Dissolution and diffusion laboratories draw small liquid samples from 24 test vessels at set times, often overnight. By hand, the vessels are never sampled at the same moment, and volumes vary with the operator. These laboratories need a benchtop automatic syringe sampler and fraction collector. It draws from all 24 vessels together, puts a measured part of each draw into its own capped vial, returns the rest and tops up with fresh medium.

The liquids are aqueous buffers with a little surfactant or alcohol, at 15 to 40 °C. The vials must come out together, by hand, from the front. Nothing may siphon into a vial when power fails. A separate controller commands the machine over a serial line, and its stop button must cut motors and valves without losing positions.

A small instrument maker will build 60 a year. It has machining, printing and assembly shops, and regional suppliers for castings, mouldings, extrusions, sheet work, springs, grinding, coatings and circuit boards.

| Need | Target or limit |
|---|---|
| Vials | 480, of 2 mL, 11.6 × 32 mm capped |
| Piercing a slit septum, 16 gauge needle | 5.4 N each |
| Draw / sample, per channel | 5 mL / 1.5 mL |
| Smallest volume step | 1 µL at most |
| Line pressure | 2 bar |
| Lines | 1.6 mm tube, 0.8 mm bore, 1/4-28 flat-bottom fittings; vessel lines up to 2 m long |
| Full sampling round, all channels | 60 s at most |
| Spill held with the drain shut | 1 L at least |
| Width × depth × height, hoses included | 850 × 650 × 800 mm at most |
| Mass, for a two-person lift | 55 kg at most |
| Supply | 100–240 V mains |
| Cost to make | €15,000 at most |

# The design

**What one round asks of the syringes**

A 10.3 mm bore and a 60 mm stroke give 5 mL (83 mm² × 60). At 2 bar a plunger feels 17 N. I allow 15 N for its seal, so about 32 N.

The lines set the speed. At 10 mm/s, 2 m of 0.8 mm tube loses 128µLQ/πd⁴ = 1.65 bar at 20 °C, or 1.9 bar at 15 °C. That can be pushed but not sucked. Drawing therefore runs at 4 mm/s, which loses 0.66 bar (0.75 bar at 15 °C) and takes 15 s.

**Twenty-four needles on one arm**

A single needle would need about 4.8 s a vial to go down, dose and rise. That is 115 s for 24, so all 24 needles move together and pierce with 24 × 5.4 = 130 N.

Moving the rack under fixed needles is the obvious alternative. A 396 mm rack travelling 342 mm sweeps 738 mm, and the tray would have to be that wide. A moving arm leaves the rack still on a 500 mm base.

The 24 pockets of a set zigzag by 8 mm at 11.65 mm pitch. A straight row with the same 2.1 mm web would make the needle bar 57 mm longer.

**Carrying the arm from behind**

A front rail would stand in the spill and in the way of the rack. The arm is therefore a cantilever that enters the housing through a slot. Piercing acts 218 mm in front of the rail plate and makes 28 N·m. Two 15 mm profile rails, 118 mm apart, take it as 240 N each. The tightest joint is the arm's tongue: 25 N·m over a 9 mm lever puts 2.8 kN on two M5 screws, which must be tightened to a set torque. A lip on the nose plate runs 2 mm under the base and catches an arm that is forced up.

A 2 mm lead screw would have to turn at 3,000 rpm for 100 mm/s, so X has a toothed belt. On a 20-tooth pulley, 50 N takes 0.32 N·m of the motor's 0.55.

**Piercing and letting go**

The needles hang 53 mm to the right of two 8 mm rods, on bushes 60 mm apart. With a poor bush friction of 0.24, the nut must give 130 + 2 × 0.24 × 130 × 53/60 = 185 N, against 200 rated. At 200 N and a thread friction of 0.2, the 8 × 2 mm screw needs about 0.21 N·m from a 0.55 N·m motor, and holds without a brake.

A guide keeps the long needles in line. An acetal stripper under it, 6 mm above the caps, holds the vials down as the needles leave. Raised points sit 5 mm behind its face, away from fingers.

**Six syringes to a drive**

Twenty-four separate drives would need six times the motors, screws and drivers, against the cost aim. One drive for all would need 760 N on a yoke some 400 mm long. Four drives of six syringes need 190 N each and use the same motor frame as the arm.

A 2 mm lead gives 0.01 mm a step, or 0.83 µL; in whole steps, a 4 mm lead would miss the 1 µL limit. The screw stands 50 mm behind the guide rods, and the yoke's bushes are 56 mm apart. At a friction of 0.24 the nut needs 190/(1 − 2 × 0.24 × 50/56) = 333 N, against 350 rated. That margin is thin. At 350 N and a thread friction of 0.2, the screw takes about 0.43 N·m of the motor's 0.7.

Beside the rack, four pumps at 174 mm pitch would break the width limit. They stand on the housing instead, on a deck that overhangs it.

**Valves and plastic blocks**

Each syringe must reach its vessel, the medium or its needle, which takes two three-way valves: 48 in all. They hang under drilled manifolds, so that few joints can leak. PEEK would resist more solvents, but costs several times as much. PPSU suits buffers with a little surfactant or alcohol at 40 °C, and serves the cost aim. Without current, every needle is shut off from its syringe.

Each left pump has one deep manifold with two valve banks. Each right pump has two shallow manifolds joined by six jumpers.

**Getting 480 vials out past the arm**

The arm parks at the right, with its needles over the tray beside the rack, where they also prime. The rack stands over two unequal pins, so it fits one way round only. Its left end lifts, and a forked leg slides off the right-hand pin, so no hand goes under the arm.

The tray lies loose. Its spout drips into a cup under the base, which carries the waste tube. A rubber stopper shuts the spout when a spill has to be held. It goes in with the rack out, and stands 6 mm high. The rack's middle leg passes over it, and has risen 10 mm there once the left end is lifted clear of the tray's 23 mm rim.

**Sixty a year**

No press or moulding tool pays back at this volume. Covers and housing are laser-cut and bent; tray and tower are coated after welding. Small holes whose place matters are drilled in jigs after bending. Frames, yokes and columns are milled 6061, with paired rod seats cut in one set-up. The deck is 6 mm aluminium: 2.4 kg, where steel would weigh 7. The rack is milled HDPE.

Motors, rails, lead screws, syringes, needles, valves and the 24 V, 320 W supply are bought.

**Lines, cables and the stop**

The Z cables run in an energy chain of 38 mm radius. The needle tubes cross from tower to pumps in one free hose, 371 mm long for ends at most 350 mm apart. Below the tower's clips, each tube has a bow for the needle stroke.

The stop loop opens a relay and a transistor in series, which cuts motors and valves. The controllers keep an unswitched feed and so keep their counts. The belt drive has no brake, so the arm can coast or be pushed after a stop. An encoder on the X motor, on the same feed, follows it: 4,000 counts a turn of 40 mm, or 0.01 mm each. The deck's cable slots have grommets with 12 mm necks, above any puddle. Off the deck's rear edge, a leak would run over the vents and the mains inlet. A rim bedded in sealant stands there, so that a leak leaves by the front or the sides, and the hoses pass over it. It is 4.5 mm high, because the columns' sides slide in above it.

**Order of assembly and service**

Base, supply, main board and walls come first, then the X drive on its plate, front panel, tray, rack and arm. The needle guide is tightened where the needles put it. Each pump is built as a module. Both screw bearings go on before its motor, because pressing one later would load the coupling. Four screws from above hold each module to the deck. The rear panel goes on last, since the main board's plugs are reached from there.

**Check against the brief**

- Vials and volumes: met; 20 sets of 24, out together from the front in one rack, 5 mL drawn, 1.5 mL dosed in 18 mm of stroke.
- Piercing: not shown; the 185 N needed of 200 rests on a guessed bush friction. If the septa grip as hard on the way out, the weight of about 1 kg brings it to 199 N, so only the drive's 360 N peak leaves a margin there. Grip and friction must be measured, and the bushes set further apart if 200 N falls short. The grip of the nylon screws that hold the needles is to be tested.
- Volume step: met, 0.83 µL. Dosing accuracy is to be tested.
- Pressure: open; 333 N needed of 350 is too close while the drag of seals and bushes is my guess. Both must be measured, and the yoke lengthened if they are worse. The motor current must be set so that a blocked pump stalls at 430 N, where the 7 mm rods reach about 190 MPa. Annealed 303 can yield there, so they must be cold-drawn. A single blocked line would take most of that force and could burst its syringe, since nothing measures the pressure. Each pump needs a clear polycarbonate screen round its syringes, its thickness to be worked out for a burst; it also keeps fingers from under the yoke. Room for its sides is to be worked out too: the gaps between the pumps are 15 to 23 mm, and hoses run in them.
- Lines: met; all manifold ports are 1/4-28. Drawing over 2 m is held to 4 mm/s, and is to be tested with cold buffer.
- Round: met by reckoning, about 50 s of 60: 4 clearing the 1 mL of old liquid from each vessel line, 15 drawing, 8 travelling by way of the tray, 6 priming and dosing, 17 returning and topping up. At 15 °C, pushing leaves only 0.1 bar for the valves, so a slower speed must be worked out for it.
- Spill: met; with the stopper in its spout, the tray holds about 1.6 L up to the plugged overflow, for 1 L asked.
- Size: met; about 750 × 570 × 640 mm of 850 × 650 × 800 to where the hoses leave, with 80 mm of depth left for their bends and the plugs. The free hose cannot rise past 730 mm.
- Mass: estimated at 46 kg of 55, to be weighed; 5 kg more would still pass.
- Supply and siphoning: met by the circuit and valve logic; the supply takes 100–240 V and gives 320 W for at most 185 W, and the needles are on normally shut ports; to be tested.
- Serial line: its socket leads to the main board; the commands are still to be written and tested.
- Stop: met by the circuit for cutting motors and valves, and for X, whose encoder counts on while the arm coasts or is pushed. For Z and the pumps, kept positions are unproven: the screw drives hold, but have no encoders. Steps lost while stopping are to be worked out and tested; if there are any, these motors need encoders too.
- Cost: not costed, so €15,000 stays open; parts and shop hours must be priced before release. One drive for six syringes, PPSU and bent sheet serve it.

Weak spots I accept:
- Two pump builds mean two kinds of column and yoke, and three of manifold, to stock.
- The longest needle line holds an estimated 0.9 mL, which must be flushed to the tray before each dose.
- PPSU rules out ketones and chlorinated solvents.
**Bursting glass and a bare belt**

- A finger through the slot can reach the belt's lower run, which the motor's 0.55 N·m can pull with 86 N. The guard's window there must shrink to a slit too narrow for a fingertip, with a flatter belt clamp. That clamp is to be worked out: the screw heads of the present one's cap stand in the guard's plane, where only the slit's height would be free.

The model that follows has neither this slit nor the syringe screens yet. Both hold up its release, since they keep people from harm.

design.py (build123d, millimetres) builds the pieces and their assembly, and ends with product, the parts list, where each made piece names the folder of its shop programs. Its other words: bodies: what moves as one, the first standing still; joins: how the copies of a body hold; joints: a tree, each at 0 in the pose drawn; stops: copies that meet at the end of a range; couples: gears, screws, belts and cables; cables: drawn only; order: each copy with the way it comes from, and how far; show: about six seconds of the product at work; yearly: how many are made in a year; spec: the ratings, loads, sizes and flows of such a product; drives: what moves each axis; tools: tool points with their payload. Part 1 of 4:

FILE: design.py
"""Syringe sampler and fraction collector: four six-syringe pumps, an arm with 24 needles, a rack of 480 vials.

Frame pieces are drawn about the middle of the housing's front foot line, arm pieces about the
middle of the tower on the floor, pump pieces about the middle of the syringe manifold's top.
"""
import math
from collections import defaultdict

from build123d import *


# Fasteners: pitch, clearance hole, counterbore, countersunk head
METRIC = {2: (0.4, 2.2, 4.3, 4.4), 3: (0.5, 3.4, 6, 6.72), 4: (0.7, 4.5, 8, 8.96), 5: (0.8, 5.5, 10, 11.2)}
LEAD_IN, WASHER_T, THICK_WASHER_T, NUT_H = 0.4, 0.8, 1.6, 3.2
CLINCH_HOLE = {3: 4.2, 4: 5.4}
PLAIN_WASHER = {3: (7, 3.2, 0.5), 4: (9, 4.3, 0.8)}  # ISO 7089
DOWEL_D, DOWEL_L, SHORT_DOWEL_L = 4, 16, 10  # ISO 2338 m6
DOWEL_PRESS, DOWEL_SLIP = DOWEL_D - 0.01, DOWEL_D + 0.02  # reamed N7 and F8

# Base, tray and housing
HALF_W, FRONT, BACK = 250, -328, 218
FOOT_H, BASE_TOP, STEEL, BASE_R = 10, 52, 2, 3
BASE_RETURN = 28
FEET = [(x, y) for x in (-234, 234) for y in (-295, 190)]
TRAY_HALF, TRAY_FRONT, TRAY_BACK, TRAY_RIM, TRAY_T = 239, -316, -3, 76, 1.2
OVERFLOW, DRAIN = (-303, 68), (-5, -280)
SPOUT, SPOUT_L, HOSE_D, HOSE_WAY, HOSE_Z = (8, 6), 5, 10, 14, 20
CUP_HALF, CUP_Y, CUP_H, CUP_DEPTH, CUP_EAR, CUP_EAR_T, CUP_STUDS = 11, (-11, 18), 23, 17, 25, 8, [(-18, 0), (18, 0)]
CUP_TOP, OUTLET_DROP, OUTLET_THREAD, OUTLET_L = BASE_TOP - STEEL, 12, (10, 1, 8), 20  # M10x1
DRIP_HALF, DRIP_Z, DRIP_REACH, DRIP_SLOPE = 230, (89, 103), 10, 30
WEEP_HOLES, WEEP_D = [(x, 40) for x in (-180, -90, 90, 180)], 6
HOUSING_TOP, FLANGE, THIN = 274, 24, 1.5
SLOT_L, SLOT_H, SLOT_Z = 454, 26, 214
PANEL_SCREWS = [(s * x, z) for s in (-1, 1) for x, z in ((242, 227), (242, 207), (235, 96))]
REAR_SCREWS = [(s * 238, z) for s in (-1, 1) for z in (90, 240)]
WALL_SCREWS = [(s * 236, y) for s in (-1, 1) for y in (70, 150)]
DECK_HALF, DECK_FRONT, DECK_BACK, DECK_T = 339, -1, BACK + 2, 6
DECK_TOP = HOUSING_TOP + DECK_T
RIM_HALF, RIM_T, RIM_H = DECK_HALF - 3, 2, 4.5  # lower than the sole plates: the columns' sides slide in over it
BUS_SLOT, BUS_D, GROMMET_NECK = (22, 10), 5, 12  # passes a 6-way XH plug
DECK_SCREWS = [(x, y) for y in (13, BACK - 13) for x in (-174, 0, 174)]
VENTS = [(x, z) for x in range(-60, 181, 12) for z in (190, 235)]
INLET, INLET_CUT, INLET_EARS = (-170, 140), (47.5, 28), 30  # IEC 60320 C14 module
SERIAL, SERIAL_CUT, SERIAL_EARS = (120, 120), (19.5, 11.5), 12.5  # D-sub 9, IEC 60807-3
SERIAL_FLANGE, SERIAL_SHELL = (30.8, 12.5, 1), (16.3, 7.9, 6)
JACK_D, JACK_PITCH, JACK_FLATS, JACK_H, JACK_STUD, JACK_NUT_H = 2.84, 0.635, 4.8, 4.8, 7.9, 2  # 4-40 UNC, for the plug's thumbscrews
STOP_SOCKET, MAINS_CLIP = (170, 120), (-110, 150)
SUPPLY, SUPPLY_SIZE, SUPPLY_LIFT = (-105, 140), (215, 115, 30), 10  # it stands clear of a wet floor
SUPPLY_Z = BASE_TOP + SUPPLY_LIFT
SUPPLY_SCREWS = [(SUPPLY[0] + x, SUPPLY[1] + y) for x in (-75, 75) for y in (-25, 25)]
BASE_EARTH, REAR_EARTH, DECK_EARTH, PLATE_EARTH = (-185, 66), (-110, 110), (-174, 150), (-150, 108)

# Boards
BOARD_T, STANDOFF_H = 1.6, 8
MAIN_AT, MAIN_SIZE = (120, 140), (160, 100)
MAIN_HOLES = [(x, y) for x in (-75, 0, 75) for y in (-45, 45)]
MAIN_POSTS = [(MAIN_AT[0] + x, MAIN_AT[1] + y) for x, y in MAIN_HOLES]
MAIN_PLUGS = {"supply": (-72, 22), "stop": (58, 42), "serial": (20, 42), "x motor": (58, -42), "z motor": (22, -42), "x home": (72, -22), "x encoder": (72, 4), "z home": (-12, -42),
              "pump 1": (-60, 42), "pump 2": (-38, 42), "pump 3": (-60, -42), "pump 4": (-38, -42)}
PUMP_BOARD_SIZE, PUMP_BOARD_Z = (54, 110), 110
PUMP_BOARD_HOLES = [(x, y) for x in (-22, 22) for y in (-50, 50)]
PUMP_PLUGS = {"bus": (0, -48), "bank 1": (-15, -37), "lamp 1": (-5, -37), "lamp 2": (5, -37), "bank 2": (15, -37), "motor": (0, 36), "low": (-9, 48), "high": (9, 48)}

# Rack: twenty sets of twenty-four pockets, each set a zigzag, centred under the needles
MID_Y, SETS, CHANNELS = -166, 20, 24
SET_PITCH, STEP_Y, FIRST_SET = 18, 11.65, -159
ZIGZAG = 8
ZIGZAG_POINTS = [(ZIGZAG * (k % 2), (k - (CHANNELS - 1) / 2) * STEP_Y) for k in range(CHANNELS)]
POCKET_D, POCKET_DEPTH = 12, 25  # 2 mL vial, 11.6 x 32: its whole cap stands free
RACK_X, RACK_L, RACK_W, RACK_H, RACK_TOP, RACK_LIP, RACK_LIP_H = 22, 380, 289, 42, 147, 8, 10
LEG, LEG_Z = 38, BASE_TOP + TRAY_T
LEG_H = RACK_TOP - RACK_H - LEG_Z
LEGS = [(k * (RACK_L - LEG) / 2, s * (RACK_W - LEG) / 2) for k in (-1, 0, 1) for s in (-1, 1)]
LEG_WEB, PIN_D, KEY_D, PIN_H, PIN_PLAY, PIN_LEAD, PIN_SPIGOT = 10, 12, 22, 8, 1, 2, (6, 4)
FORK_H, KEY_SCREWS = PIN_H + 2, [(0, -5.5), (0, 5.5)]
LEG_SCREWS = LEGS[:-1] + [(LEGS[-1][0] + x, LEGS[-1][1] + y) for x, y in KEY_SCREWS]
PINS = [(RACK_X + x, MID_Y + y) for x, y in (LEGS[0], LEGS[-1])]

# Drive parts that all axes share
MOTOR_W, MOTOR_L, PUMP_MOTOR_L, MOTOR_SHAFT, MOTOR_PILOT = 42.3, 48, 60, 20, 22  # NEMA 17
MOTOR_HOLES = [(x, y) for x in (-15.5, 15.5) for y in (-15.5, 15.5)]
ENCODER_HALF, ENCODER_L = 14, 14  # behind the X motor
JOURNAL, BEARING_D, BEARING_W, BEARING_RELIEF = 5, 16, 5, 13  # angular contact bearing 725A
BEARING_SEAT, BEARING_SHOULDER = BEARING_D + 0.01, 7.5  # G6 seat: the outer ring slides in
ADJUSTER_D, ADJUSTER_PITCH, ADJUSTER_TAPPED, ADJUSTER_NOSE, ADJUSTER_L, ADJUSTER_SLOT = 18, 1, 8.5, (15.5, 3.5), 9.5, (2, 1.5)
BLOCK_HALF, BLOCK_FACE, BLOCK_H, BLOCK_RECESS, BLOCK_SCREWS = 21, 26, 45, 24, (-12, -34)
COUPLING_D, COUPLING_L, COUPLING_Z, LEAD, SHAFT_FLAT = 19, 25, -34, 2, 2
COUPLING_SCREWS = (4, COUPLING_L - 4)
BUSH_PRESS = 0.04
SENSOR_H, SENSOR_TAB, SENSOR_PEG, FLAG_HALF, FLAG_REACH, FLAG_PITCH, FLAG_T = 11, 8, 2, 9, 17, 10, 1

# X axis
ARM_X, X_PARK = -208, 384  # the first set is at 0; parked, the needles stand over the tray beside the rack, to drip and to prime
X_HOME, X_RANGE = -2.5, (-5, X_PARK + 4)  # where the switch trips, and the bumpers
PLATE_Y, PLATE_T, PLATE_Z = 52, 8, (84, 270)
PLATE_SCREWS, PLATE_DOWELS = (105, 250), (92, 262)
RAIL_Z, RAIL_L, RAIL_W, RAIL_STACK = (130, 248), 490, 15, 16  # 15 mm miniature rail
RAIL_HOLES = range(-220, 221, 40)
RAIL_DATUMS, DATUM_H = [(x, RAIL_Z[0] - (RAIL_W + DOWEL_D) / 2) for x in (-180, 180)], 3
RUNNER_HOLES = [(x, z) for x in (-12.5, 12.5) for z in (-12.5, 12.5)]
CARRIAGE_HALF, CARRIAGE_T, CARRIAGE_Z = 30, 10, (100, 265)
CARRIAGE_BACK = PLATE_Y - RAIL_STACK
CARRIAGE_Y = CARRIAGE_BACK - CARRIAGE_T
BELT_Y, BELT_Z, BELT_W, BELT_T, PULLEY_R, BELT_TURN = PLATE_Y - 6, 180, 6, 0.63, 6.1, 40
BELT_PITCH, BELT_TOOTH, CLAMP_GAP = 2, (1, 0.75), 0.5
MOTOR_X, IDLER_X = 225, -235
CLAMP_X, CLAMP_HALF, CLAMP_H, CLAMP_CAP_T, BUMPER_D = 2, 12, 14, 4, 12
CLAMP_TOP = BELT_Z - PULLEY_R - BELT_T
CAP_TOP = CLAMP_TOP + CLAMP_GAP + CLAMP_CAP_T
CLAMP_GROOVES = [k * BELT_PITCH for k in range(-5, 6)]
CLAMP_Z = CLAMP_TOP - CLAMP_H / 2
CLAMP_SCREWS = [(x, CARRIAGE_BACK + 3.5) for x in (-8.5, 8.5)]
CLAMP_MOUNTS = [(x, CLAMP_Z) for x in (-3.5, 3.5)]
CLAMP_SWEEP = (ARM_X + CLAMP_X + X_RANGE[0] - CLAMP_HALF, ARM_X + CLAMP_X + X_RANGE[1] + CLAMP_HALF)
BUMPERS = [(CLAMP_SWEEP[0] - BUMPER_D / 2, CLAMP_Z - 3), (CLAMP_SWEEP[1] + BUMPER_D / 2, CLAMP_Z - 3)]
P_CLIP_AT, P_CLIP_BORE, P_CLIP_H, P_CLIP_TAB, P_CLIP_T = (-25, 160), 6.5, 4.3, 10, 1.6
MAINS_CLIP_SCREW = (MAINS_CLIP[0], MAINS_CLIP[1] + P_CLIP_TAB)
CHAIN_Y, CHAIN_R, CHAIN_L, CHAIN_END, CHAIN_FLOOR = 17, 38, 340, (22, 15, 12), 2
CHAIN_FIXED, CHAIN_MOVING, CHAIN_SHELF = -31, -19, BASE_TOP + 2 * CHAIN_R
CHAIN_HOLES = (-5, 5)
BRACKET_T, BRACKET_SCREWS = 2, [(CHAIN_MOVING + x, CHAIN_SHELF - 19) for x in (-6, 6)]
BELT_GUARD_T, BELT_GUARD_SCREWS = 1, [(x, BELT_Z + 19) for x in (-170, 0, 170)]
X_SENSOR = (ARM_X + X_HOME - FLAG_HALF, CARRIAGE_Z[0] - FLAG_T / 2)

# Arm
ARM_HALF, ARM_TOP, ARM_SKIRT, ARM_R, ARM_FRONT, ARM_BACK = 24, 245, 200, 9.5, -168, 162
SPINE_HALF, SPINE_Z, TONGUE_HALF, TONGUE_H, TONGUE_SEAT, SEAT_H = 18, 204, 13, 20, 2, 20.2
TONGUE_X = SPINE_HALF - TONGUE_HALF  # off centre, so that it clears the slot's end when the arm runs past its switch
SPINE_TOP, CHANNEL_H, CABLE_WAY = ARM_TOP - THIN, 26, (5.5, 8)
TONGUE_SCREWS, TONGUE_DOWEL, DOWEL_SLOT_L = [(TONGUE_X + x, SLOT_Z + 1) for x in (-7, 7)], (TONGUE_X, 218.5), 6.5
LID_T, LID_Y, LID_SCREWS = 1, (50, 176), [(x, y) for x in (-13.5, 13.5) for y in (60, 140)]
ARM_SOCKET_Y, ARM_SOCKET = 104, (16, 26, 10)
NOSE_T, NOSE_KNEE, NOSE_TOE, NOSE_HEEL, NOSE_Z = 4, 212, 70, 12, 4
NOSE_LIP = 22
NOSE_SCREWS = [(x, 222) for x in (-12, 12)]
GUIDE_Z, GUIDE_HALF, GUIDE_T, GUIDE_HOLE = 166, 142, 3, 2.4
GUIDE_SCREWS, GUIDE_ACCESS = [(k * 10 * STEP_Y, 214) for k in (-1, 0, 1)], 10  # each lies between two needles
STRIPPER_X, STRIPPER_HALF, STRIPPER_T, STRIPPER_SCREWS = (36, 60), 139, 6, [(42, y) for y in (-70, 0, 70)]
STRIPPER_Z = GUIDE_Z - STRIPPER_T
TOWER_X, TOWER_HALF, TOWER_TOP, TOWER_NOTCH = (-35.5, 41), 77.5, 446, 276
TOWER_SCREWS = [(-2, 346), (61, 346)]
TOWER_CLIPS, TOWER_CLIP_Z = (-66, -30, 24, 66), 430
BAR_X, BAR_Z, BAR_HALF, BAR_R = (38, 62), (243, 268), 142, 5
BAR_SCREWS = [(s * 2 * STEP_Y, 256) for s in (-1, 1)]
NEEDLES = [(FIRST_SET - ARM_X + x, y) for x, y in ZIGZAG_POINTS]
NEEDLE_D, NEEDLE_L, HUB_Z, HUB_H, ADAPTER_H = 1.6, 140, 305, 8, 24
THUMB_Z, THUMB_L = (263, 248), 16

# Z axis
Z_TRAVEL, Z_BASE_T, Z_HEAD_T, Z_ROD_D, Z_ROD_Y, Z_ROD_SEATS = 40, 15, 10, 8, 40, (9, 4)
Z_DIP, Z_HOME = 37, -1  # the needles dispense 3 short of the collars; from the switch upward their points are sheathed
Z_BASE_TOP, Z_BASE_RECESS = ARM_TOP + Z_BASE_T, 9
Z_BASE_HALF, Z_DRIVE_Z, Z_HEAD_Z, UPRIGHT_T, UPRIGHT_HALF, UPRIGHT_TOP = 64, 346, 377, 8, 70, 393
Z_BASE_SCREWS, Z_BASE_DOWELS = [(x, y) for x in (-5.5, 5.5) for y in (-58, 58)], [(0, -49), (0, 49)]
UPRIGHT_SCREWS = [(s * y, z) for y, z in ((25, ARM_TOP + Z_BASE_T / 2), (37, Z_HEAD_Z + Z_HEAD_T / 2)) for s in (-1, 1)]
Z_RODS = [(0, -Z_ROD_Y), (0, Z_ROD_Y)]
SLIDE_X, SLIDE_HALF, SLIDE_Z, BRIDGE_TOP, SLEEVE_HALF = (-14, 30), 52, (304, 374), 328, 9
COLLAR, COLLAR_H = (14, Z_ROD_D + 0.2), SLIDE_Z[0] - Z_TRAVEL - Z_BASE_TOP
Z_BUSH = (10, Z_ROD_D + 0.05, 10)
HANGER_HALF, HANGER_SCREWS = 32, [(y, z) for y in (-22, 22) for z in (310, 322)]
Z_FLAG = (-5, 316)
Z_SENSOR = (SLIDE_HALF + FLAG_T / 2, Z_FLAG[1] + FLAG_HALF + Z_HOME)
Z_NUT = (8, 10.2, 22, 3.5, 15, 8)  # Tr8x2: screw, body, flange, its thickness, length, hole radius
Z_SCREW_L = Z_DRIVE_Z - Z_BASE_TOP
ARM_CABLE_HOLE, ARM_SLOT = (0, 70), (16, 10)  # passes a 4-way XH plug

# Pumps. The left pair is the short, narrow build; the right pair the tall, wide one.
PUMP_PITCH, ROD_Y, STROKE = 174, 59, 60
TRIP, OVERRUN = 1, 2  # how far beyond each end of the stroke the switch and the stop lie
PUMP_X = [(k - 1.5) * PUMP_PITCH for k in range(4)]
SHORT = dict(height=111, rods=69, pitch=20.5, stations=6, front=-34, thick=30, rows=(-5.5, -15, -24.5), banks=(-4, -21), slant=25, riser=2.1, bolt=4, bolt_z=-10.25, recess=7.5)
TALL = dict(height=135, rods=73, pitch=16.5, stations=8, front=-17, thick=19, rows=(-4.75, -14.25), banks=(-4,), slant=15, riser=1.5, bolt=3, bolt_z=-9.5, recess=5.5)
BUILDS = [SHORT, SHORT, TALL, TALL]
COLUMN_Y, COLUMN_HALF, COLUMN_T, COLUMN_TOP, COLUMN_BACK, SIDE_T = 16, 31, 8, 210, 159, 2
BACK_PLATE_Y, BACK_PLATE_HALF = COLUMN_BACK - SIDE_T - COLUMN_T, 28.5
SCREW_Y = COLUMN_Y + COLUMN_T + BLOCK_FACE
FOOT_SCREWS = [(x, y + COLUMN_T / 2) for y in (COLUMN_Y, BACK_PLATE_Y) for x in (-20, 20)]
SOLE_T, SOLE_HALF, SOLE_SCREWS = 5, 51, [(x, y) for x in (-41, 41) for y in (70, 145)]
SPARE_HOLES = [(20, 113), (20, 129)]
TOP_PLATE_T, BLOCK_Z, TOP_SCREW_Z = 15, 70, 201
TOP_SCREWS = [(x, TOP_SCREW_Z) for x in (-11, 11)]
PUMP_SCREW_L = COLUMN_TOP - TOP_PLATE_T - BLOCK_Z
PUMP_NUT = (10, 15, 28, 4, 22, 11)  # Tr10x2, as for Z_NUT
LINK_Z, LINK_HALF, LINK_TONGUE, LINK_SPIGOT = (94, 114), 15, 9, 7
LINK_FACE = COLUMN_Y + COLUMN_T + SENSOR_H + 1.5  # clear of the switches
PUMP_SENSORS = (sum(LINK_Z) / 2 - FLAG_HALF - TRIP, sum(LINK_Z) / 2 + FLAG_HALF + STROKE + TRIP)
WHITE_T, CAP_HALF, CAP_FRONT, CAP_WING, CAP_SKIRT, CAP_R = 2.5, 79.5, -12.5, 46, 42, 16
CAP_SCREWS = [(s * x, y) for x, y in ((23.5, 33), (18.5, 143)) for s in (-1, 1)]
CAP_HOLES = [(-61, 28), (61, 28)]
CAP_CLIPS = [(x, 20) for x in (-39, 8, 48)]
CROSSBAR_Z, CROSSBAR_FRONT = (187, 207), -8
ROD_D, ROD_L, ROD_SEAT, LEG_HALF = 7, 208, 14, 6.5
YOKE_Z, YOKE_BAR_Y, YOKE_BAR_Z, YOKE_SCREW_Z, PLUNGER_SCREW_Z = (46, 112), (3, 14), 92, 104, 98
YOKE_BUSH = (9, ROD_D + 0.05, 10)
PLUNGER_SCREW = (7, 3, 5, 7, 11)  # head, its height, neck, its length, M3 thread
SCREW_SLOT = (1, 1.2)
PORT_D, PORT_PITCH, PORT_DEPTH, PORT_THREAD = 6.35, 0.907, 6.5, 5.1  # 1/4-28 UNF, flat bottom; for finger-tight nuts
SCREWED_IN, SYRINGE_IN = 3.7, 6.2  # nut and syringe land on the floor with thread to spare
TOP_PORT_EXTRA = 1.5  # deeper for the syringes
PASSAGE_D, SEAT_L = 1, 2  # the hole in a port's floor: the tube's end seats round it
COMMON_D, RISER_D, STUB_D, RISER_PAST = 1.8, 1.5, 1.2, 0.6  # up from the valves
VALVE_D, VALVE_L, VALVE_HEAD_H = 15.5, 40, 7
VALVE_PORTS = (4, 0, -4.4)  # common, normally shut, normally open
VALVE_EARS, VALVE_EAR_T = [(-7, -7.5), (7, 7.5)], 4
GASKET, GASKET_RECESS, GASKET_HOLE = (13.4, 5, 1), (13.6, 6.4, 0.8), 2.3
BARREL_D, BORE_D, BARREL_Z = 13.6, 10.3, (8, 86)  # 5 mL at 60 mm stroke
PLUNGER_Z, TIP_L = BARREL_Z[0] + 0.5, 8
SYRINGE_FLOOR = PLUNGER_Z - OVERRUN - 0.5  # the link meets its stop before the plunger does
FITTING_L = 16
SHORT_FITTING_L = 3  # headless
COVER_Y, COVER_HALF, COVER_H, COVER_FOOT, COVER_HOLE_Z, COVER_LAMPS = -3.5, 80, 66, 27, 52, [(-30, 34), (30, 34)]
POST_Y, POST_D, POST_L, SPACER_L = 14, 10, 69, 10
GUARD_Y, GUARD_H, GUARD_SCREWS = 44, 98, [(x, 14) for x in (-66, 66)]
LAMP_PLATE_Z, PLATE_LAMPS, LAMP_PLATE_SCREWS, LAMP_HOLE = (-116, -58), [(-58, -70), (58, -70)], [(-20, -105), (20, -105)], 6.4
WIRE_HOLE_Z, GUARD_HOLE_Z, WIRE_HOLE_D = 12, 18, 14  # for 2-way XH plugs
TUBE_D, BUNDLE_D, WRAP_D, CLIP_H = 1.6, 10, 25, 7.5
TUBE_BEND = 6
SPARE_NUT = Pos(0, -9, 260)

WAYS = {"+X": (1, 0, 0), "-X": (-1, 0, 0), "+Y": (0, 1, 0), "-Y": (0, -1, 0), "+Z": (0, 0, 1), "-Z": (0, 0, -1)}
UP = (Align.CENTER, Align.CENTER, Align.MIN)


# Features

def spots(side, level, points):
    """Places on the face that looks toward side; points give the two other coordinates in the order x, y, z."""
    k = "XYZ".index(side[1])
    across = (0, 1, 0) if k == 0 else (1, 0, 0)
    return [Plane((*p[:k], level, *p[k:]), across, WAYS[side]).location for p in points]


def block(xs, ys, zs, mode=Mode.ADD):
    with Locations((sum(xs) / 2, sum(ys) / 2, sum(zs) / 2)):
        Box(abs(xs[1] - xs[0]), abs(ys[1] - ys[0]), abs(zs[1] - zs[0]), mode=mode)


def both(half):
    return (-half, half)


def rod(d, z0, z1, mode=Mode.ADD):
    with Locations((0, 0, z0)):
        Cylinder(d / 2, z1 - z0, align=UP, mode=mode)


def turned(outline, mode=Mode.ADD):
    """A body of revolution about z from (diameter, z) corners."""
    with BuildSketch(Plane.XZ) as section:
        Polygon(*[(d / 2, z) for d, z in outline], align=None)
    return revolve(section.sketch, Axis.Z, mode=mode)


def holes(places, *steps):
    """Stepped holes, from (diameter, depth) corners of their wall."""
    with BuildPart() as cutter:
        turned([(0, 0), *[(d, -z) for d, z in steps], (0, -steps[-1][1])])
    with Locations(places):
        add(cutter.part, mode=Mode.SUBTRACT)


def drilled(places, d, depth):
    holes(places, (d, 0), (d, depth))


def clearance(places, m, depth):
    drilled(places, METRIC[m][1], depth)


def tapped(places, m, depth):
    """A blind thread, with its core hole running on for the tap's lead."""
    core, run_on = m - METRIC[m][0], m / 2
    holes(places, (m, 0), (m, depth), (core, depth), (core, depth + run_on))


def reamed(places, d, depth):
    """A blind dowel hole, with its drill running on for the reamer's lead."""
    core = round(d - 0.1, 1)
    holes(places, (d, 0), (d, depth), (core, depth), (core, depth + 0.5), (0.1, depth + 0.5 + 0.3 * core))


def counterbored(places, m, recess, depth):
    _, clear, wide, _ = METRIC[m]
    holes(places, (wide, 0), (wide, recess), (clear, recess), (clear, depth))


def countersunk(places, m, depth):
    _, clear, _, head = METRIC[m]
    holes(places, (head, 0), (clear, (head - clear) / 2), (clear, depth))


def seats(places, d, depth, *beyond):
    """Bores with a lead-in, and any further steps beyond."""
    holes(places, (d + 2 * LEAD_IN, 0), (d, LEAD_IN), (d, depth), *beyond)


def bearing_seat(place, depth):
    seats(place, BEARING_SEAT, BEARING_W, (BEARING_RELIEF, BEARING_W), (BEARING_RELIEF, depth))


def adjuster_seat(place, depth):
    """A bearing's seat, and behind it the thread of the ring that sets its play."""
    core, start = ADJUSTER_D - ADJUSTER_PITCH, depth - ADJUSTER_TAPPED
    seats(place, BEARING_SEAT, BEARING_W, (core, BEARING_W), (core, start), (ADJUSTER_D, start), (ADJUSTER_D, depth))


def peg_holes(places, depth):
    drilled(places, SENSOR_PEG + 0.1, depth)


def prism(axis, span, corners, mode=Mode.ADD):
    """An outline of (u, v) or (u, v, radius) corners, extruded along an axis; u, v are the two other coordinates in the order x, y, z."""
    plane = {"X": Plane.YZ.offset(span[0]), "Y": Plane.XZ.offset(-span[0]), "Z": Plane.XY.offset(span[0])}[axis]
    with BuildSketch(plane) as outline:
        Polygon(*[c[:2] for c in corners], align=None)
        for u, v, radius in (c for c in corners if len(c) == 3):
            fillet(outline.vertices().sort_by_distance((u, v, 0))[0], radius)
    extrude(outline.sketch, span[1] - span[0], WAYS["+" + axis], mode=mode)


def rectangle(us, vs, r=0, top_r=None):
    radii = (r, r, r, r) if top_r is None else (r, r, top_r, top_r)
    return [(u, v, k) if k else (u, v) for (u, v), k in zip(((us[0], vs[0]), (us[1], vs[0]), (us[1], vs[1]), (us[0], vs[1])), radii)]


def mirrored(corners):
    return [(-c[0], *c[1:]) for c in corners[::-1]]


def slots(places, length, width, depth, turn=0, mode=Mode.SUBTRACT):
    with BuildSketch(*places) as outline:
        SlotOverall(length, width, rotation=turn)
    extrude(outline.sketch, -depth, mode=mode)


def folded(axis, span, line, t, r):
    """Sheet of thickness t bent at inside radius r; line is its outer face, running counter-clockwise."""
    legs = [Vector(b[0] - a[0], b[1] - a[1]).normalized() for a, b in zip(line, line[1:])]
    inward = [Vector(-leg.Y, leg.X) * t for leg in legs]
    shifts = [inward[0], *[(a + b) / (1 + a.dot(b) / t ** 2) for a, b in zip(inward, inward[1:])], inward[-1]]
    inner = [(u + s.X, v + s.Y) for (u, v), s in zip(line, shifts)]
    rounded = lambda points, radius: [points[0], *[(*p, radius) for p in points[1:-1]], points[-1]]
    prism(axis, span, rounded(line, r + t) + rounded(inner, r)[::-1])


def stations(build, count=None):
    count = count or build["stations"]
    return [(k - (count - 1) / 2) * build["pitch"] for k in range(count)]


# Base, housing and rack

def chain_screws(x0):
    return [(x0 + x, CHAIN_Y) for x in CHAIN_HOLES]


DRAIN_STUDS = [(DRAIN[0] + x, DRAIN[1] + y) for x, y in CUP_STUDS]


def make_base():
    bend = BASE_R + STEEL
    with BuildPart() as base:
        inner = HALF_W - BASE_RETURN
        folded("Y", (FRONT + bend, BACK - bend), [(inner, FOOT_H), (HALF_W, FOOT_H), (HALF_W, BASE_TOP), (-HALF_W, BASE_TOP), (-HALF_W, FOOT_H), (-inner, FOOT_H)], STEEL, BASE_R)
        folded("X", both(HALF_W - bend), [(BACK, FOOT_H), (BACK, BASE_TOP), (FRONT, BASE_TOP), (FRONT, FOOT_H)], STEEL, BASE_R)
        for ys in ((FRONT, FRONT + STEEL), (BACK - STEEL, BACK)):
            prism("Y", ys, rectangle(both(HALF_W), (FOOT_H, BASE_TOP - bend), bend, 0))
        for xs in ((-HALF_W, STEEL - HALF_W), (HALF_W - STEEL, HALF_W)):
            block(xs, (FRONT + STEEL + 0.2, BACK - STEEL - 0.2), (FOOT_H + bend, BASE_TOP - bend))
        drilled(spots("-Z", FOOT_H, FEET) + spots("+Z", BASE_TOP, WALL_SCREWS), CLINCH_HOLE[4], STEEL)
        drilled(spots("+Z", BASE_TOP, MAIN_POSTS + chain_screws(CHAIN_FIXED)), CLINCH_HOLE[3], STEEL)
        drilled(spots("+Z", BASE_TOP, [BASE_EARTH, *DRAIN_STUDS]), 4, STEEL)
        drilled(spots("+Z", BASE_TOP, WEEP_HOLES), WEEP_D, STEEL)  # for what comes in by the arm's slot
        clearance(spots("+Z", BASE_TOP, SUPPLY_SCREWS), 4, STEEL)
        spigot, diagonal = PIN_SPIGOT[0] + 0.4, math.degrees(math.atan2(RACK_W - LEG, RACK_L - LEG))
        drilled(spots("+Z", BASE_TOP, PINS[:1]), spigot, STEEL)
        slots(spots("+Z", BASE_TOP, PINS[1:]), spigot + 3, spigot, STEEL, diagonal)
        drilled(spots("+Z", BASE_TOP, [DRAIN]) + spots("+Y", BACK, [(DRAIN[0], HOSE_Z)]), HOSE_WAY, STEEL)
    return base.part


def make_drip_tray():
    """A channel whose two ends are welded in. It drains freely into the base's cup, and only lies on the base, so that it lifts out for washing."""
    with BuildPart() as tray:
        folded("Y", (TRAY_FRONT + TRAY_T, TRAY_BACK - TRAY_T), [(-TRAY_HALF, TRAY_RIM), (-TRAY_HALF, BASE_TOP), (TRAY_HALF, BASE_TOP), (TRAY_HALF, TRAY_RIM)], TRAY_T, TRAY_T)
        drilled(spots("+Z", LEG_Z, PINS), PIN_SPIGOT[0] + 0.1, TRAY_T)
        drilled(spots("+Z", LEG_Z, [DRAIN]), SPOUT[0] + 0.1, TRAY_T)
        drilled(spots("-X", -TRAY_HALF, [OVERFLOW]), 6, TRAY_T)
    return tray.part


def make_tray_end():
    with BuildPart() as end:
        prism("Y", (0, TRAY_T), rectangle(both(TRAY_HALF), (BASE_TOP, TRAY_RIM), 2 * TRAY_T, 0))
    return end.part


def make_spout():
    with BuildPart() as spout:
        rod(SPOUT[0], -SPOUT_L, 0)
        rod(SPOUT[1], -SPOUT_L, 0, Mode.SUBTRACT)
    return spout.part


def make_drain_cup():
    """Hangs under the base and carries the waste tube, so that nothing is fast to the tray."""
    m, pitch, length = OUTLET_THREAD
    with BuildPart() as cup:
        prism("Z", (-CUP_EAR_T, 0), rectangle(both(CUP_EAR), CUP_Y, 3))
        block(both(CUP_HALF), CUP_Y, (-CUP_H, 0))
        drilled(spots("+Z", 0, [(0, 0)]), HOSE_WAY, CUP_DEPTH)
        holes(spots("+Y", CUP_Y[1], [(0, -OUTLET_DROP)]), (m, 0), (m, length), (m - pitch, length), (m - pitch, CUP_Y[1]))
        clearance(spots("+Z", 0, CUP_STUDS), 4, CUP_EAR_T)
    return cup.part


def make_right_wall():
    """Two dowels set the rail plate square: the upper in a reamed hole, the lower in a slot."""
    bend, rear = 2 * STEEL, BACK - STEEL
    with BuildPart() as wall:
        folded("Z", (BASE_TOP + bend, HOUSING_TOP - bend), [(HALF_W - FLANGE, STEEL), (HALF_W, STEEL), (HALF_W, rear), (HALF_W - FLANGE, rear)], STEEL, STEEL)
        folded("Y", (STEEL + bend + 1, rear - bend - 1), [(HALF_W - FLANGE, BASE_TOP), (HALF_W, BASE_TOP), (HALF_W, BASE_TOP + FLANGE)], STEEL, STEEL)
        block((HALF_W - STEEL, HALF_W), (FLANGE + 1, BACK - FLANGE - 1), (HOUSING_TOP - bend, HOUSING_TOP))
        drilled(spots("-Y", STEEL, PANEL_SCREWS[3:]) + spots("+Y", rear, REAR_SCREWS[2:]), CLINCH_HOLE[4], STEEL)
        clearance(spots("-Z", BASE_TOP, WALL_SCREWS[2:]) + spots("+X", HALF_W, [(PLATE_Y + PLATE_T / 2, z) for z in PLATE_SCREWS]), 4, STEEL)
        lower, upper = spots("+X", HALF_W, [(PLATE_Y + PLATE_T / 2, z) for z in PLATE_DOWELS])
        drilled([upper], DOWEL_SLIP, STEEL)
        slots([lower], DOWEL_SLOT_L, DOWEL_D + 0.15, STEEL, 90)
    return wall.part


def make_left_wall():
    with BuildPart() as wall:
        add(mirror(make_right_wall(), Plane.YZ, mode=Mode.PRIVATE))
    return wall.part


def make_front_panel():
    with BuildPart() as panel:
        folded("X", both(HALF_W), [(FLANGE, HOUSING_TOP), (0, HOUSING_TOP), (0, BASE_TOP)], STEEL, STEEL)
        slots(spots("-Y", 0, [(0, SLOT_Z)]), SLOT_L, SLOT_H, STEEL)
        clearance(spots("-Y", 0, PANEL_SCREWS), 4, STEEL)
        drilled(spots("+Z", HOUSING_TOP, DECK_SCREWS[:3]), CLINCH_HOLE[4], STEEL)
    return panel.part


def make_drip_lip():
    """Leads what runs down the front panel over the tray's rear rim."""
    (knee, top), slope = DRIP_Z, math.radians(DRIP_SLOPE)
    with BuildPart() as lip:
        folded("X", both(DRIP_HALF), [(-DRIP_REACH * math.cos(slope), knee - DRIP_REACH * math.sin(slope)), (0, knee), (0, top)], TRAY_T, TRAY_T)
    return lip.part


def ears(centre, half):
    return [(centre[0] - half, centre[1]), (centre[0] + half, centre[1])]


def make_rear_panel():
    with BuildPart() as panel:
        folded("X", both(HALF_W), [(BACK, BASE_TOP), (BACK, HOUSING_TOP), (BACK - FLANGE, HOUSING_TOP)], STEEL, STEEL)
        slots(spots("+Y", BACK, VENTS), 36, 4, STEEL, 90)
        for (x, z), (w, h) in ((INLET, INLET_CUT), (SERIAL, SERIAL_CUT)):
            prism("Y", (BACK - STEEL, BACK), rectangle((x - w / 2, x + w / 2), (z - h / 2, z + h / 2), 1), Mode.SUBTRACT)
        drilled(spots("+Y", BACK, ears(INLET, INLET_EARS) + ears(SERIAL, SERIAL_EARS) + [MAINS_CLIP_SCREW]), 3.2, STEEL)
        drilled(spots("+Y", BACK, [REAR_EARTH]), 4, STEEL)
        drilled(spots("+Y", BACK, [STOP_SOCKET]), 8.3, STEEL)
        clearance(spots("+Y", BACK, REAR_SCREWS), 4, STEEL)
        drilled(spots("+Z", HOUSING_TOP, DECK_SCREWS[3:]), CLINCH_HOLE[4], STEEL)
    return panel.part


def on_deck(pumps, points):
    return [(x0 + x, y) for x0 in pumps for x, y in points]


def bus_hole(x0):
    """Where a pump's cable rises through the deck: the outer pumps overhang the housing, so theirs lie inboard."""
    return (x0 - math.copysign(22, x0), ROD_Y + 110)


COVER_SCREWS = [(-TALL["rods"], POST_Y), (TALL["rods"], POST_Y)]


def make_deck():
    """The roof of the electronics: its cable slots take sealing grommets, and its screws go in with thread sealant."""
    with BuildPart() as deck:
        prism("Z", (HOUSING_TOP, DECK_TOP), rectangle(both(DECK_HALF), (DECK_FRONT, DECK_BACK), 3))
        countersunk(spots("+Z", DECK_TOP, DECK_SCREWS) + spots("-Z", HOUSING_TOP, on_deck(PUMP_X[2:], COVER_SCREWS)), 4, DECK_T)
        drilled(spots("+Z", DECK_TOP, on_deck(PUMP_X, [(x, ROD_Y + y) for x, y in SOLE_SCREWS])), 4, DECK_T)
        drilled(spots("+Z", DECK_TOP, on_deck(PUMP_X[:2], COVER_SCREWS) + on_deck(PUMP_X[2:], [(x, GUARD_Y + y) for x, y in GUARD_SCREWS]) + [DECK_EARTH]), 4, DECK_T)
        slots(spots("+Z", DECK_TOP, [bus_hole(x) for x in PUMP_X]), *BUS_SLOT, DECK_T, 90)
    return deck.part


def make_deck_rim():
    """Keeps a leak on the deck from running down the rear panel, over the vents and the mains inlet."""
    with BuildPart() as rim:
        block(both(RIM_HALF), (DECK_BACK, DECK_BACK + RIM_T), (HOUSING_TOP + 1, DECK_TOP + RIM_H))
    return rim.part


def pockets():
    return [(FIRST_SET - RACK_X + k * SET_PITCH + x, y) for k in range(SETS) for x, y in ZIGZAG_POINTS]


def make_rack():
    with BuildPart() as rack:
        prism("Z", (-RACK_H, -RACK_LIP_H), rectangle(both(RACK_L / 2), both(RACK_W / 2)))
        prism("Z", (-RACK_LIP_H, 0), rectangle(both(RACK_L / 2 + RACK_LIP), both(RACK_W / 2), 5))
        drilled(spots("+Z", 0, pockets()), POCKET_D, POCKET_DEPTH)
        drilled(spots("-Z", -RACK_H, LEG_SCREWS), 2.8, 10.5)
    return rack.part


def make_rack_leg():
    with BuildPart() as leg:
        prism("Z", (0, LEG_H), rectangle(both(LEG / 2), both(LEG / 2), 2))
        seats(spots("-Z", 0, [(0, 0)]), PIN_D, LEG_H - LEG_WEB, (4.2, LEG_H - LEG_WEB), (4.2, LEG_H))
    return leg.part


def make_key_leg():
    """The only leg that takes the key pin, so that the rack sits down one way round. Its fork slides off the pin, so that no hand need lift this end under the arm."""
    with BuildPart() as leg:
        prism("Z", (0, LEG_H), rectangle(both(LEG / 2), both(LEG / 2), 2))
        drilled(spots("-Z", 0, [(0, 0)]), KEY_D, LEG_H - LEG_WEB)
        block((0, LEG), both(KEY_D / 2), (0, FORK_H), Mode.SUBTRACT)
        drilled(spots("+Z", LEG_H, KEY_SCREWS), 4.2, LEG_WEB)
    return leg.part


def pin(socket):
    """Its spigot passes through the tray and finds the base; its play lets the rack grow with warmth."""
    d, (spigot, length) = socket - PIN_PLAY, PIN_SPIGOT
    with BuildPart() as body:
        turned([(0, -length), (spigot - 1, -length), (spigot, 0.5 - length), (spigot, 0), (d, 0), (d, PIN_H - PIN_LEAD), (d - 2 * PIN_LEAD, PIN_H), (0, PIN_H)])
    return body.part


def make_locating_pin():
    return pin(PIN_D)


def make_key_pin():
    return pin(KEY_D)


def make_main_board():
    with BuildPart() as board:
        prism("Z", (0, BOARD_T), rectangle(both(MAIN_SIZE[0] / 2), both(MAIN_SIZE[1] / 2)))
        drilled(spots("+Z", BOARD_T, MAIN_HOLES), 3.2, BOARD_T)
    return board.part


def make_pump_board():
    with BuildPart() as board:
        prism("Z", (0, BOARD_T), rectangle(both(PUMP_BOARD_SIZE[0] / 2), both(PUMP_BOARD_SIZE[1] / 2)))
        drilled(spots("+Z", BOARD_T, PUMP_BOARD_HOLES), 3.2, BOARD_T)
    return board.part


# X drive

RAIL_SCREWS = [[(s * x, z) for s in (-1, 1) for x in RAIL_HOLES[:6:2]] for z in RAIL_Z]
X_MOTOR_SCREWS = [(MOTOR_X + x, BELT_Z + z) for x, z in MOTOR_HOLES]

def make_rail_plate():
    """Carries both rails on one milled face, and is the black baffle that closes the electronics bay behind the slot."""
    with BuildPart() as plate:
        block(both(HALF_W - STEEL), (PLATE_Y, PLATE_Y + PLATE_T), PLATE_Z)
        clearance(spots("-Y", PLATE_Y, RAIL_SCREWS[0] + RAIL_SCREWS[1]), 4, PLATE_T)
        drilled(spots("-Y", PLATE_Y, RAIL_DATUMS), DOWEL_PRESS, PLATE_T)
        countersunk(spots("-Y", PLATE_Y, X_MOTOR_SCREWS), 3, PLATE_T)
        seats(spots("+Y", PLATE_Y + PLATE_T, [(MOTOR_X, BELT_Z)]), MOTOR_PILOT + 0.1, PLATE_T)
        slots(spots("-Y", PLATE_Y, [(IDLER_X, BELT_Z)]), 12, 5.7, PLATE_T)  # belt tension
        slots(spots("-Y", PLATE_Y, [(ARM_X + TONGUE_X, TONGUE_SCREWS[0][1])]), 24, 10, PLATE_T)  # for the key
        drilled(spots("-Y", PLATE_Y, [*BUMPERS, PLATE_EARTH]), 4, PLATE_T)
        peg_holes(spots("-Y", PLATE_Y, [X_SENSOR]), PLATE_T)
        drilled(spots("-Y", PLATE_Y, [(X_SENSOR[0] - SENSOR_TAB, X_SENSOR[1]), *BELT_GUARD_SCREWS]), 3, PLATE_T)
        for side, x in (("-X", STEEL - HALF_W), ("+X", HALF_W - STEEL)):
            tapped(spots(side, x, [(PLATE_Y + PLATE_T / 2, z) for z in PLATE_SCREWS]), 4, 9)
            reamed(spots(side, x, [(PLATE_Y + PLATE_T / 2, z) for z in PLATE_DOWELS]), DOWEL_PRESS, SHORT_DOWEL_L - STEEL + 1)
    return plate.part


def make_belt_guard():
    """Keeps a finger that comes through the slot off the belt's wheels and its upper run; the lower run stays open to the clamp."""
    t, face, top = BELT_GUARD_T, CARRIAGE_BACK + 1.5, BELT_Z + 11
    with BuildPart() as guard:
        folded("X", both(HALF_W - 4), [(PLATE_Y - 6, top), (face, top), (face, BELT_Z - 28)], t, t)
        prism("Y", (face, face + t), rectangle((CLAMP_SWEEP[0] - 3, CLAMP_SWEEP[1] + 3), (BELT_Z - 40, BELT_Z + 3.5), 2), Mode.SUBTRACT)
        folded("X", (4 - HALF_W, MOTOR_X - 24), [(PLATE_Y - 8, top - t), (PLATE_Y, top - t), (PLATE_Y, top + 14)], t, t)
        clearance(spots("+Y", PLATE_Y, BELT_GUARD_SCREWS), 3, t)
    return guard.part


RUNNER_SCREWS = [(x, z0 + z) for z0 in RAIL_Z for x, z in RUNNER_HOLES]
FLAG_HOLES = both(FLAG_PITCH / 2)


def make_carriage():
    """The seat's lower flank alone gives the arm its height; the dowel runs in an upright slot, and places it along X."""
    with BuildPart() as carriage:
        prism("Y", (CARRIAGE_Y, CARRIAGE_BACK), rectangle(both(CARRIAGE_HALF), CARRIAGE_Z, 3))
        block(both(CARRIAGE_HALF), (CARRIAGE_Y, CARRIAGE_Y + TONGUE_SEAT), (SPINE_Z, SPINE_Z + SEAT_H), Mode.SUBTRACT)
        counterbored(spots("-Y", CARRIAGE_Y, RUNNER_SCREWS + [(CLAMP_X + x, z) for x, z in CLAMP_MOUNTS]), 3, 3.5, CARRIAGE_T)
        clearance(spots("+Y", CARRIAGE_BACK, TONGUE_SCREWS), 5, CARRIAGE_T)
        tapped(spots("-Z", CARRIAGE_Z[0], [(x, CARRIAGE_Y + CARRIAGE_T / 2) for x in FLAG_HOLES]), 3, 6)
        drilled(spots("-Y", CARRIAGE_Y, [(P_CLIP_AT[0] + P_CLIP_TAB, P_CLIP_AT[1]), *BRACKET_SCREWS]), 3, CARRIAGE_T)
        slots(spots("+Y", CARRIAGE_BACK, [TONGUE_DOWEL]), DOWEL_SLOT_L, DOWEL_SLIP + 0.03, CARRIAGE_T, 90)
    return carriage.part


def make_chain_bracket():
    length, width, _ = CHAIN_END
    with BuildPart() as bracket:
        line = [(CARRIAGE_Y, BRACKET_SCREWS[0][1] - 5), (CARRIAGE_Y, CHAIN_SHELF), (CHAIN_Y - width / 2, CHAIN_SHELF)]
        folded("X", (CHAIN_MOVING - length / 2, CHAIN_MOVING + length / 2), line, BRACKET_T, BRACKET_T)
        clearance(spots("+Y", CARRIAGE_Y, BRACKET_SCREWS), 3, BRACKET_T)
        drilled(spots("+Z", CHAIN_SHELF, chain_screws(CHAIN_MOVING)), 3, BRACKET_T)
    return bracket.part


CLAMP_Y = (CARRIAGE_BACK, BELT_Y + BELT_W / 2 + 1)


def make_belt_clamp():
    with BuildPart() as clamp:
        block(both(CLAMP_HALF), CLAMP_Y, (CLAMP_TOP - CLAMP_H, CLAMP_TOP))
        tapped(spots("+Z", CLAMP_TOP, CLAMP_SCREWS), 3, 7)
        tapped(spots("-Y", CARRIAGE_BACK, CLAMP_MOUNTS), 3, 7)
    return clamp.part


def make_clamp_cap():
    """Screwed down on its heel, it squeezes the belt by a fifth, and its grooves take the teeth."""
    width, depth = BELT_TOOTH
    with BuildPart() as cap:
        block(both(CLAMP_HALF), (CLAMP_Y[0] + 0.5, CLAMP_Y[1]), (CLAMP_TOP, CAP_TOP))
        block(both(CLAMP_HALF), (BELT_Y - BELT_W / 2 - 0.5, CLAMP_Y[1]), (CLAMP_TOP, CLAMP_TOP + CLAMP_GAP), Mode.SUBTRACT)
        slots(spots("-Z", CLAMP_TOP, [(x, BELT_Y + 1.5) for x in CLAMP_GROOVES]), BELT_W + 3.6, width, CLAMP_GAP + depth, 90)
        clearance(spots("+Z", CAP_TOP, CLAMP_SCREWS), 3, CAP_TOP - CLAMP_TOP)
    return cap.part


def make_flag():
    with BuildPart() as flag:
        prism("Z", (0, FLAG_T), rectangle(both(FLAG_HALF), (-4, FLAG_REACH), 1))
        clearance(spots("+Z", FLAG_T, [(x, 0) for x in FLAG_HOLES]), 3, FLAG_T)
    return flag.part


# Arm and Z unit

TONGUE_END, SPINE_WEB = CARRIAGE_Y + TONGUE_SEAT - MID_Y, SPINE_TOP - SPINE_Z - CHANNEL_H


def make_spine():
    with BuildPart() as spine:
        block(both(SPINE_HALF), (ARM_FRONT, ARM_BACK - 1), (SPINE_Z, SPINE_TOP - 2))
        block(both(SPINE_HALF - 5), (ARM_FRONT, ARM_BACK - 1), (SPINE_TOP - 2, SPINE_TOP))
        left, root = TONGUE_X - TONGUE_HALF, ARM_BACK - 1
        prism("Z", (SPINE_Z, SPINE_Z + TONGUE_H), [(SPINE_HALF, root - 2), (SPINE_HALF, TONGUE_END), (left, TONGUE_END), (left, root, 5.5), (-SPINE_HALF, root), (-SPINE_HALF, root - 2)])
        prism("Z", (SPINE_Z, SPINE_Z + CHANNEL_H), rectangle(both(9), (ARM_FRONT + 22, ARM_BACK - 14), 6), Mode.SUBTRACT)
        block((TONGUE_X - CABLE_WAY[0] / 2, TONGUE_X + CABLE_WAY[0] / 2), (ARM_BACK - 20, TONGUE_END), (SPINE_Z, SPINE_Z + CABLE_WAY[1]), Mode.SUBTRACT)
        slots(spots("+Z", SPINE_TOP, [ARM_CABLE_HOLE]), *ARM_SLOT, SPINE_WEB)
        drilled(spots("+Z", SPINE_TOP, Z_BASE_SCREWS), 4, SPINE_WEB)
        drilled(spots("+Z", SPINE_TOP, Z_BASE_DOWELS), DOWEL_PRESS, SPINE_WEB)
        reamed(spots("+Y", TONGUE_END, [TONGUE_DOWEL]), DOWEL_PRESS, DOWEL_L / 2 + 1)
        tapped(spots("-Z", SPINE_Z, LID_SCREWS) + spots("-Z", SPINE_Z + CHANNEL_H, [(0, ARM_SOCKET_Y)]), 3, 7)
        tapped(spots("+Y", TONGUE_END, TONGUE_SCREWS), 5, 13)
        tapped(spots("-Y", ARM_FRONT, NOSE_SCREWS), 5, 13)
        drilled(spots("+X", SPINE_HALF, GUIDE_SCREWS), 4, 9)
    return spine.part


def make_spine_lid():
    """Keeps the cables in the spine, and off the edge of the slot."""
    (front, back), wide, narrow = LID_Y, SPINE_HALF - 1, CABLE_WAY[0]
    right, left = [[(s * wide, front, 2), (s * wide, ARM_BACK - 12, 2), (TONGUE_X + s * narrow, ARM_BACK - 12, 2), (TONGUE_X + s * narrow, back, 2)] for s in (1, -1)]
    with BuildPart() as lid:
        prism("Z", (SPINE_Z - LID_T, SPINE_Z), right + left[::-1])
        clearance(spots("+Z", SPINE_Z, LID_SCREWS), 3, LID_T)
    return lid.part


def make_arm_cover():
    with BuildPart() as cover:
        folded("Y", (ARM_FRONT, ARM_BACK), [(ARM_HALF, ARM_SKIRT), (ARM_HALF, ARM_TOP), (-ARM_HALF, ARM_TOP), (-ARM_HALF, ARM_SKIRT)], THIN, ARM_R)
        clearance(spots("+Z", ARM_TOP, Z_BASE_SCREWS + Z_BASE_DOWELS), 4, THIN)
        slots(spots("+Z", ARM_TOP, [ARM_CABLE_HOLE]), ARM_SLOT[0] + 0.4, ARM_SLOT[1] + 0.4, THIN)
        drilled(spots("+X", ARM_HALF, GUIDE_SCREWS), GUIDE_ACCESS, THIN)
    return cover.part


def make_nose_plate():
    """Closes the arm; its lip runs 2 mm under the base, and catches an arm that is forced up."""
    face, foot, r = ARM_FRONT - NOSE_T, NOSE_Z + 2 * NOSE_T, ARM_R + THIN
    with BuildPart() as nose:
        prism("Y", (face, ARM_FRONT), [(-ARM_HALF, foot), (NOSE_TOE, foot), (NOSE_TOE, foot + 1), (ARM_HALF, NOSE_KNEE), (ARM_HALF, ARM_TOP, r), (-ARM_HALF, ARM_TOP, r)])
        folded("X", (-ARM_HALF, NOSE_HEEL), [(face, foot + 1), (face, NOSE_Z), (face + NOSE_LIP, NOSE_Z)], NOSE_T, NOSE_T)
        countersunk(spots("-Y", face, NOSE_SCREWS), 5, NOSE_T)
    return nose.part


def make_needle_guide():
    """The raised needles stay in its holes. It goes on from below, and is tightened where the needles put it."""
    with BuildPart() as guide:
        folded("Y", both(GUIDE_HALF), [(SPINE_HALF, 224), (SPINE_HALF, GUIDE_Z), (BAR_X[1], GUIDE_Z)], GUIDE_T, GUIDE_T + 1)
        fillet(guide.edges().filter_by(Axis.Z).group_by(Axis.X)[-1], BAR_R)
        holes(spots("+Z", GUIDE_Z + GUIDE_T, NEEDLES), (GUIDE_HOLE + 2, 0), (GUIDE_HOLE, 1), (GUIDE_HOLE, GUIDE_T))
        clearance(spots("-X", SPINE_HALF, GUIDE_SCREWS), 4, GUIDE_T)
        drilled(spots("-Z", GUIDE_Z, STRIPPER_SCREWS), 3, GUIDE_T)
    return guide.part


def make_stripper():
    """Lies under the guide and holds the vials down. The raised points draw back 5 behind its face, out of the septa and out of a finger's reach."""
    with BuildPart() as stripper:
        prism("Z", (STRIPPER_Z, GUIDE_Z), rectangle(STRIPPER_X, both(STRIPPER_HALF), 3))
        drilled(spots("-Z", STRIPPER_Z, NEEDLES), GUIDE_HOLE + 0.6, STRIPPER_T)
        countersunk(spots("-Z", STRIPPER_Z, STRIPPER_SCREWS), 3, STRIPPER_T)
    return stripper.part


def make_z_base():
    with BuildPart() as base:
        prism("Z", (ARM_TOP, Z_BASE_TOP), rectangle((-BLOCK_FACE, 20), both(Z_BASE_HALF)))
        adjuster_seat(spots("+Z", Z_BASE_TOP, [(0, 0)]), Z_BASE_T)
        seats(spots("+Z", Z_BASE_TOP, Z_RODS), Z_ROD_D, Z_ROD_SEATS[0])
        countersunk(spots("-Z", ARM_TOP, Z_RODS), 4, Z_BASE_T)
        counterbored(spots("+Z", Z_BASE_TOP, Z_BASE_SCREWS), 4, Z_BASE_RECESS, Z_BASE_T)
        seats(spots("-Z", ARM_TOP, Z_BASE_DOWELS), DOWEL_SLIP, Z_BASE_T)
        tapped(spots("-X", -BLOCK_FACE, UPRIGHT_SCREWS[:2]), 4, 9)
    return base.part


def make_z_head():
    """A U round the drive block, which ties the rods' tops to the upright."""
    zs, room, half = (Z_HEAD_Z, Z_HEAD_Z + Z_HEAD_T), BLOCK_HALF + 3, SLIDE_HALF - 2
    with BuildPart() as head:
        prism("Z", zs, rectangle((-BLOCK_FACE, room + 9), both(half)))
        prism("Z", zs, rectangle((-2 * BLOCK_FACE, room), both(room), 5), Mode.SUBTRACT)
        seats(spots("-Z", zs[0], Z_RODS), Z_ROD_D, Z_ROD_SEATS[1])
        countersunk(spots("+Z", zs[1], Z_RODS), 4, Z_HEAD_T)
        tapped(spots("-X", -BLOCK_FACE, UPRIGHT_SCREWS[2:]), 4, 9)
    return head.part


Z_BLOCK_SCREWS = [(0, Z_DRIVE_Z - z) for z in BLOCK_SCREWS]
UPRIGHT_X = -BLOCK_FACE - UPRIGHT_T


def make_z_upright():
    with BuildPart() as upright:
        prism("X", (UPRIGHT_X, -BLOCK_FACE), rectangle(both(UPRIGHT_HALF), (ARM_TOP, UPRIGHT_TOP), 4))
        prism("X", (UPRIGHT_X, -BLOCK_FACE), rectangle(both(36), (266, 324), 8), Mode.SUBTRACT)
        countersunk(spots("-X", UPRIGHT_X, UPRIGHT_SCREWS + Z_BLOCK_SCREWS), 4, UPRIGHT_T)
        drilled(spots("-X", UPRIGHT_X, TOWER_SCREWS), 4, UPRIGHT_T)
        drilled(spots("-X", UPRIGHT_X, [(Z_SENSOR[0], Z_SENSOR[1] + SENSOR_TAB)]), 3, UPRIGHT_T)
        peg_holes(spots("-X", UPRIGHT_X, [Z_SENSOR]), UPRIGHT_T)
    return upright.part


def make_drive_block():
    """Holds a lead screw's bearing and its motor in line; the two windows reach the coupling's screws."""
    with BuildPart() as housing:
        prism("Z", (-BLOCK_H, 0), rectangle(both(BLOCK_HALF), (-BLOCK_FACE, BLOCK_HALF), 2))
        bearing_seat(spots("+Z", 0, [(0, 0)]), 8)
        seats(spots("-Z", -BLOCK_H, [(0, 0)]), MOTOR_PILOT + 0.1, BLOCK_H - 8)
        counterbored(spots("+Z", 0, MOTOR_HOLES), 3, BLOCK_RECESS, BLOCK_H)
        tapped(spots("-Y", -BLOCK_FACE, [(0, z) for z in BLOCK_SCREWS]), 4, 9)
        drilled(spots("+Y", BLOCK_HALF, [(0, COUPLING_Z + z) for z in COUPLING_SCREWS]), 8, BLOCK_HALF)
    return housing.part


def make_bearing_adjuster():
    """Screwed in until a lead screw's two bearings have no play; threadlocker keeps it."""
    (nose, nose_l), (width, depth) = ADJUSTER_NOSE, ADJUSTER_SLOT
    with BuildPart() as ring:
        turned([(BEARING_RELIEF, 0), (nose, 0), (nose, nose_l), (ADJUSTER_D - 1.2, nose_l), (ADJUSTER_D, nose_l + 0.6), (ADJUSTER_D, ADJUSTER_L), (BEARING_RELIEF, ADJUSTER_L)])
        block(both(ADJUSTER_D), both(width / 2), (ADJUSTER_L - depth, ADJUSTER_L), Mode.SUBTRACT)
    return ring.part


def shaft(d, length, ends=("-Z", "+Z")):
    with BuildPart() as bar:
        turned([(0, 0), (d - 1, 0), (d, 0.5), (d, length - 0.5), (d - 1, length), (0, length)])
        for end in ends:
            tapped(spots(end, length * (end == "+Z"), [(0, 0)]), 4, 10)
    return bar.part


def sleeve(outside, bore, length):
    with BuildPart() as ring:
        turned([(bore, 0), (outside - 0.6, 0), (outside, 0.3), (outside, length), (bore, length)])
    return ring.part


Z_ROD_L = Z_HEAD_Z - Z_BASE_TOP + sum(Z_ROD_SEATS)


def make_z_rod():
    return shaft(Z_ROD_D, Z_ROD_L)


def make_stop_collar():
    return sleeve(*COLLAR, COLLAR_H)


def bush_bores(points, zs, bush):
    outside, _, length = bush
    drilled(spots("+Z", zs[1], points), outside - 1, zs[1] - zs[0])
    seats(spots("+Z", zs[1], points) + spots("-Z", zs[0], points), outside, length)


def make_z_slide():
    """Two sleeves rise beside the drive block, and set the bushes further apart than the needles overhang."""
    with BuildPart() as slide:
        prism("Z", (SLIDE_Z[0], BRIDGE_TOP), [(SLIDE_X[0], -SLIDE_HALF), (10, -SLIDE_HALF), (SLIDE_X[1], -HANGER_HALF), (SLIDE_X[1], HANGER_HALF), (10, SLIDE_HALF), (SLIDE_X[0], SLIDE_HALF)])
        for _, y in Z_RODS:
            prism("Z", (BRIDGE_TOP, SLIDE_Z[1]), rectangle(both(SLEEVE_HALF), (y - SLEEVE_HALF, y + SLEEVE_HALF), 3))
        bush_bores(Z_RODS, SLIDE_Z, Z_BUSH)
        seats(spots("+Z", BRIDGE_TOP, [(0, 0)]), Z_NUT[1] + 0.2, BRIDGE_TOP - SLIDE_Z[0])
        tapped(spots("+Z", BRIDGE_TOP, [(0, y) for y in both(Z_NUT[5])]), 3, 7.5)
        tapped(spots("+X", SLIDE_X[1], HANGER_SCREWS), 4, 9)
        tapped(spots("+Y", SLIDE_HALF, [(Z_FLAG[0], Z_FLAG[1] + z) for z in FLAG_HOLES]), 3, 6)
    return slide.part


def make_hanger():
    with BuildPart() as hanger:
        prism("X", (SLIDE_X[1], BAR_X[0]), rectangle(both(HANGER_HALF), (BAR_Z[0], BRIDGE_TOP), 3))
        countersunk(spots("+X", BAR_X[0], HANGER_SCREWS), 4, BAR_X[0] - SLIDE_X[1])
        drilled(spots("+X", BAR_X[0], BAR_SCREWS), 4, BAR_X[0] - SLIDE_X[1])
    return hanger.part


def make_needle_bar():
    with BuildPart() as bar:
        prism("Z", BAR_Z, rectangle(BAR_X, both(BAR_HALF), BAR_R))
        drilled(spots("+Z", BAR_Z[1], NEEDLES), NEEDLE_D + 0.3, BAR_Z[1] - BAR_Z[0])
        counterbored(spots("+X", BAR_X[1], BAR_SCREWS), 4, 5, BAR_X[1] - BAR_X[0])
        for line, z in enumerate(THUMB_Z):
            tapped(spots("+X", BAR_X[1], [(y, z) for _, y in NEEDLES[line::2]]), 3, BAR_X[1] - NEEDLES[line][0])
    return bar.part
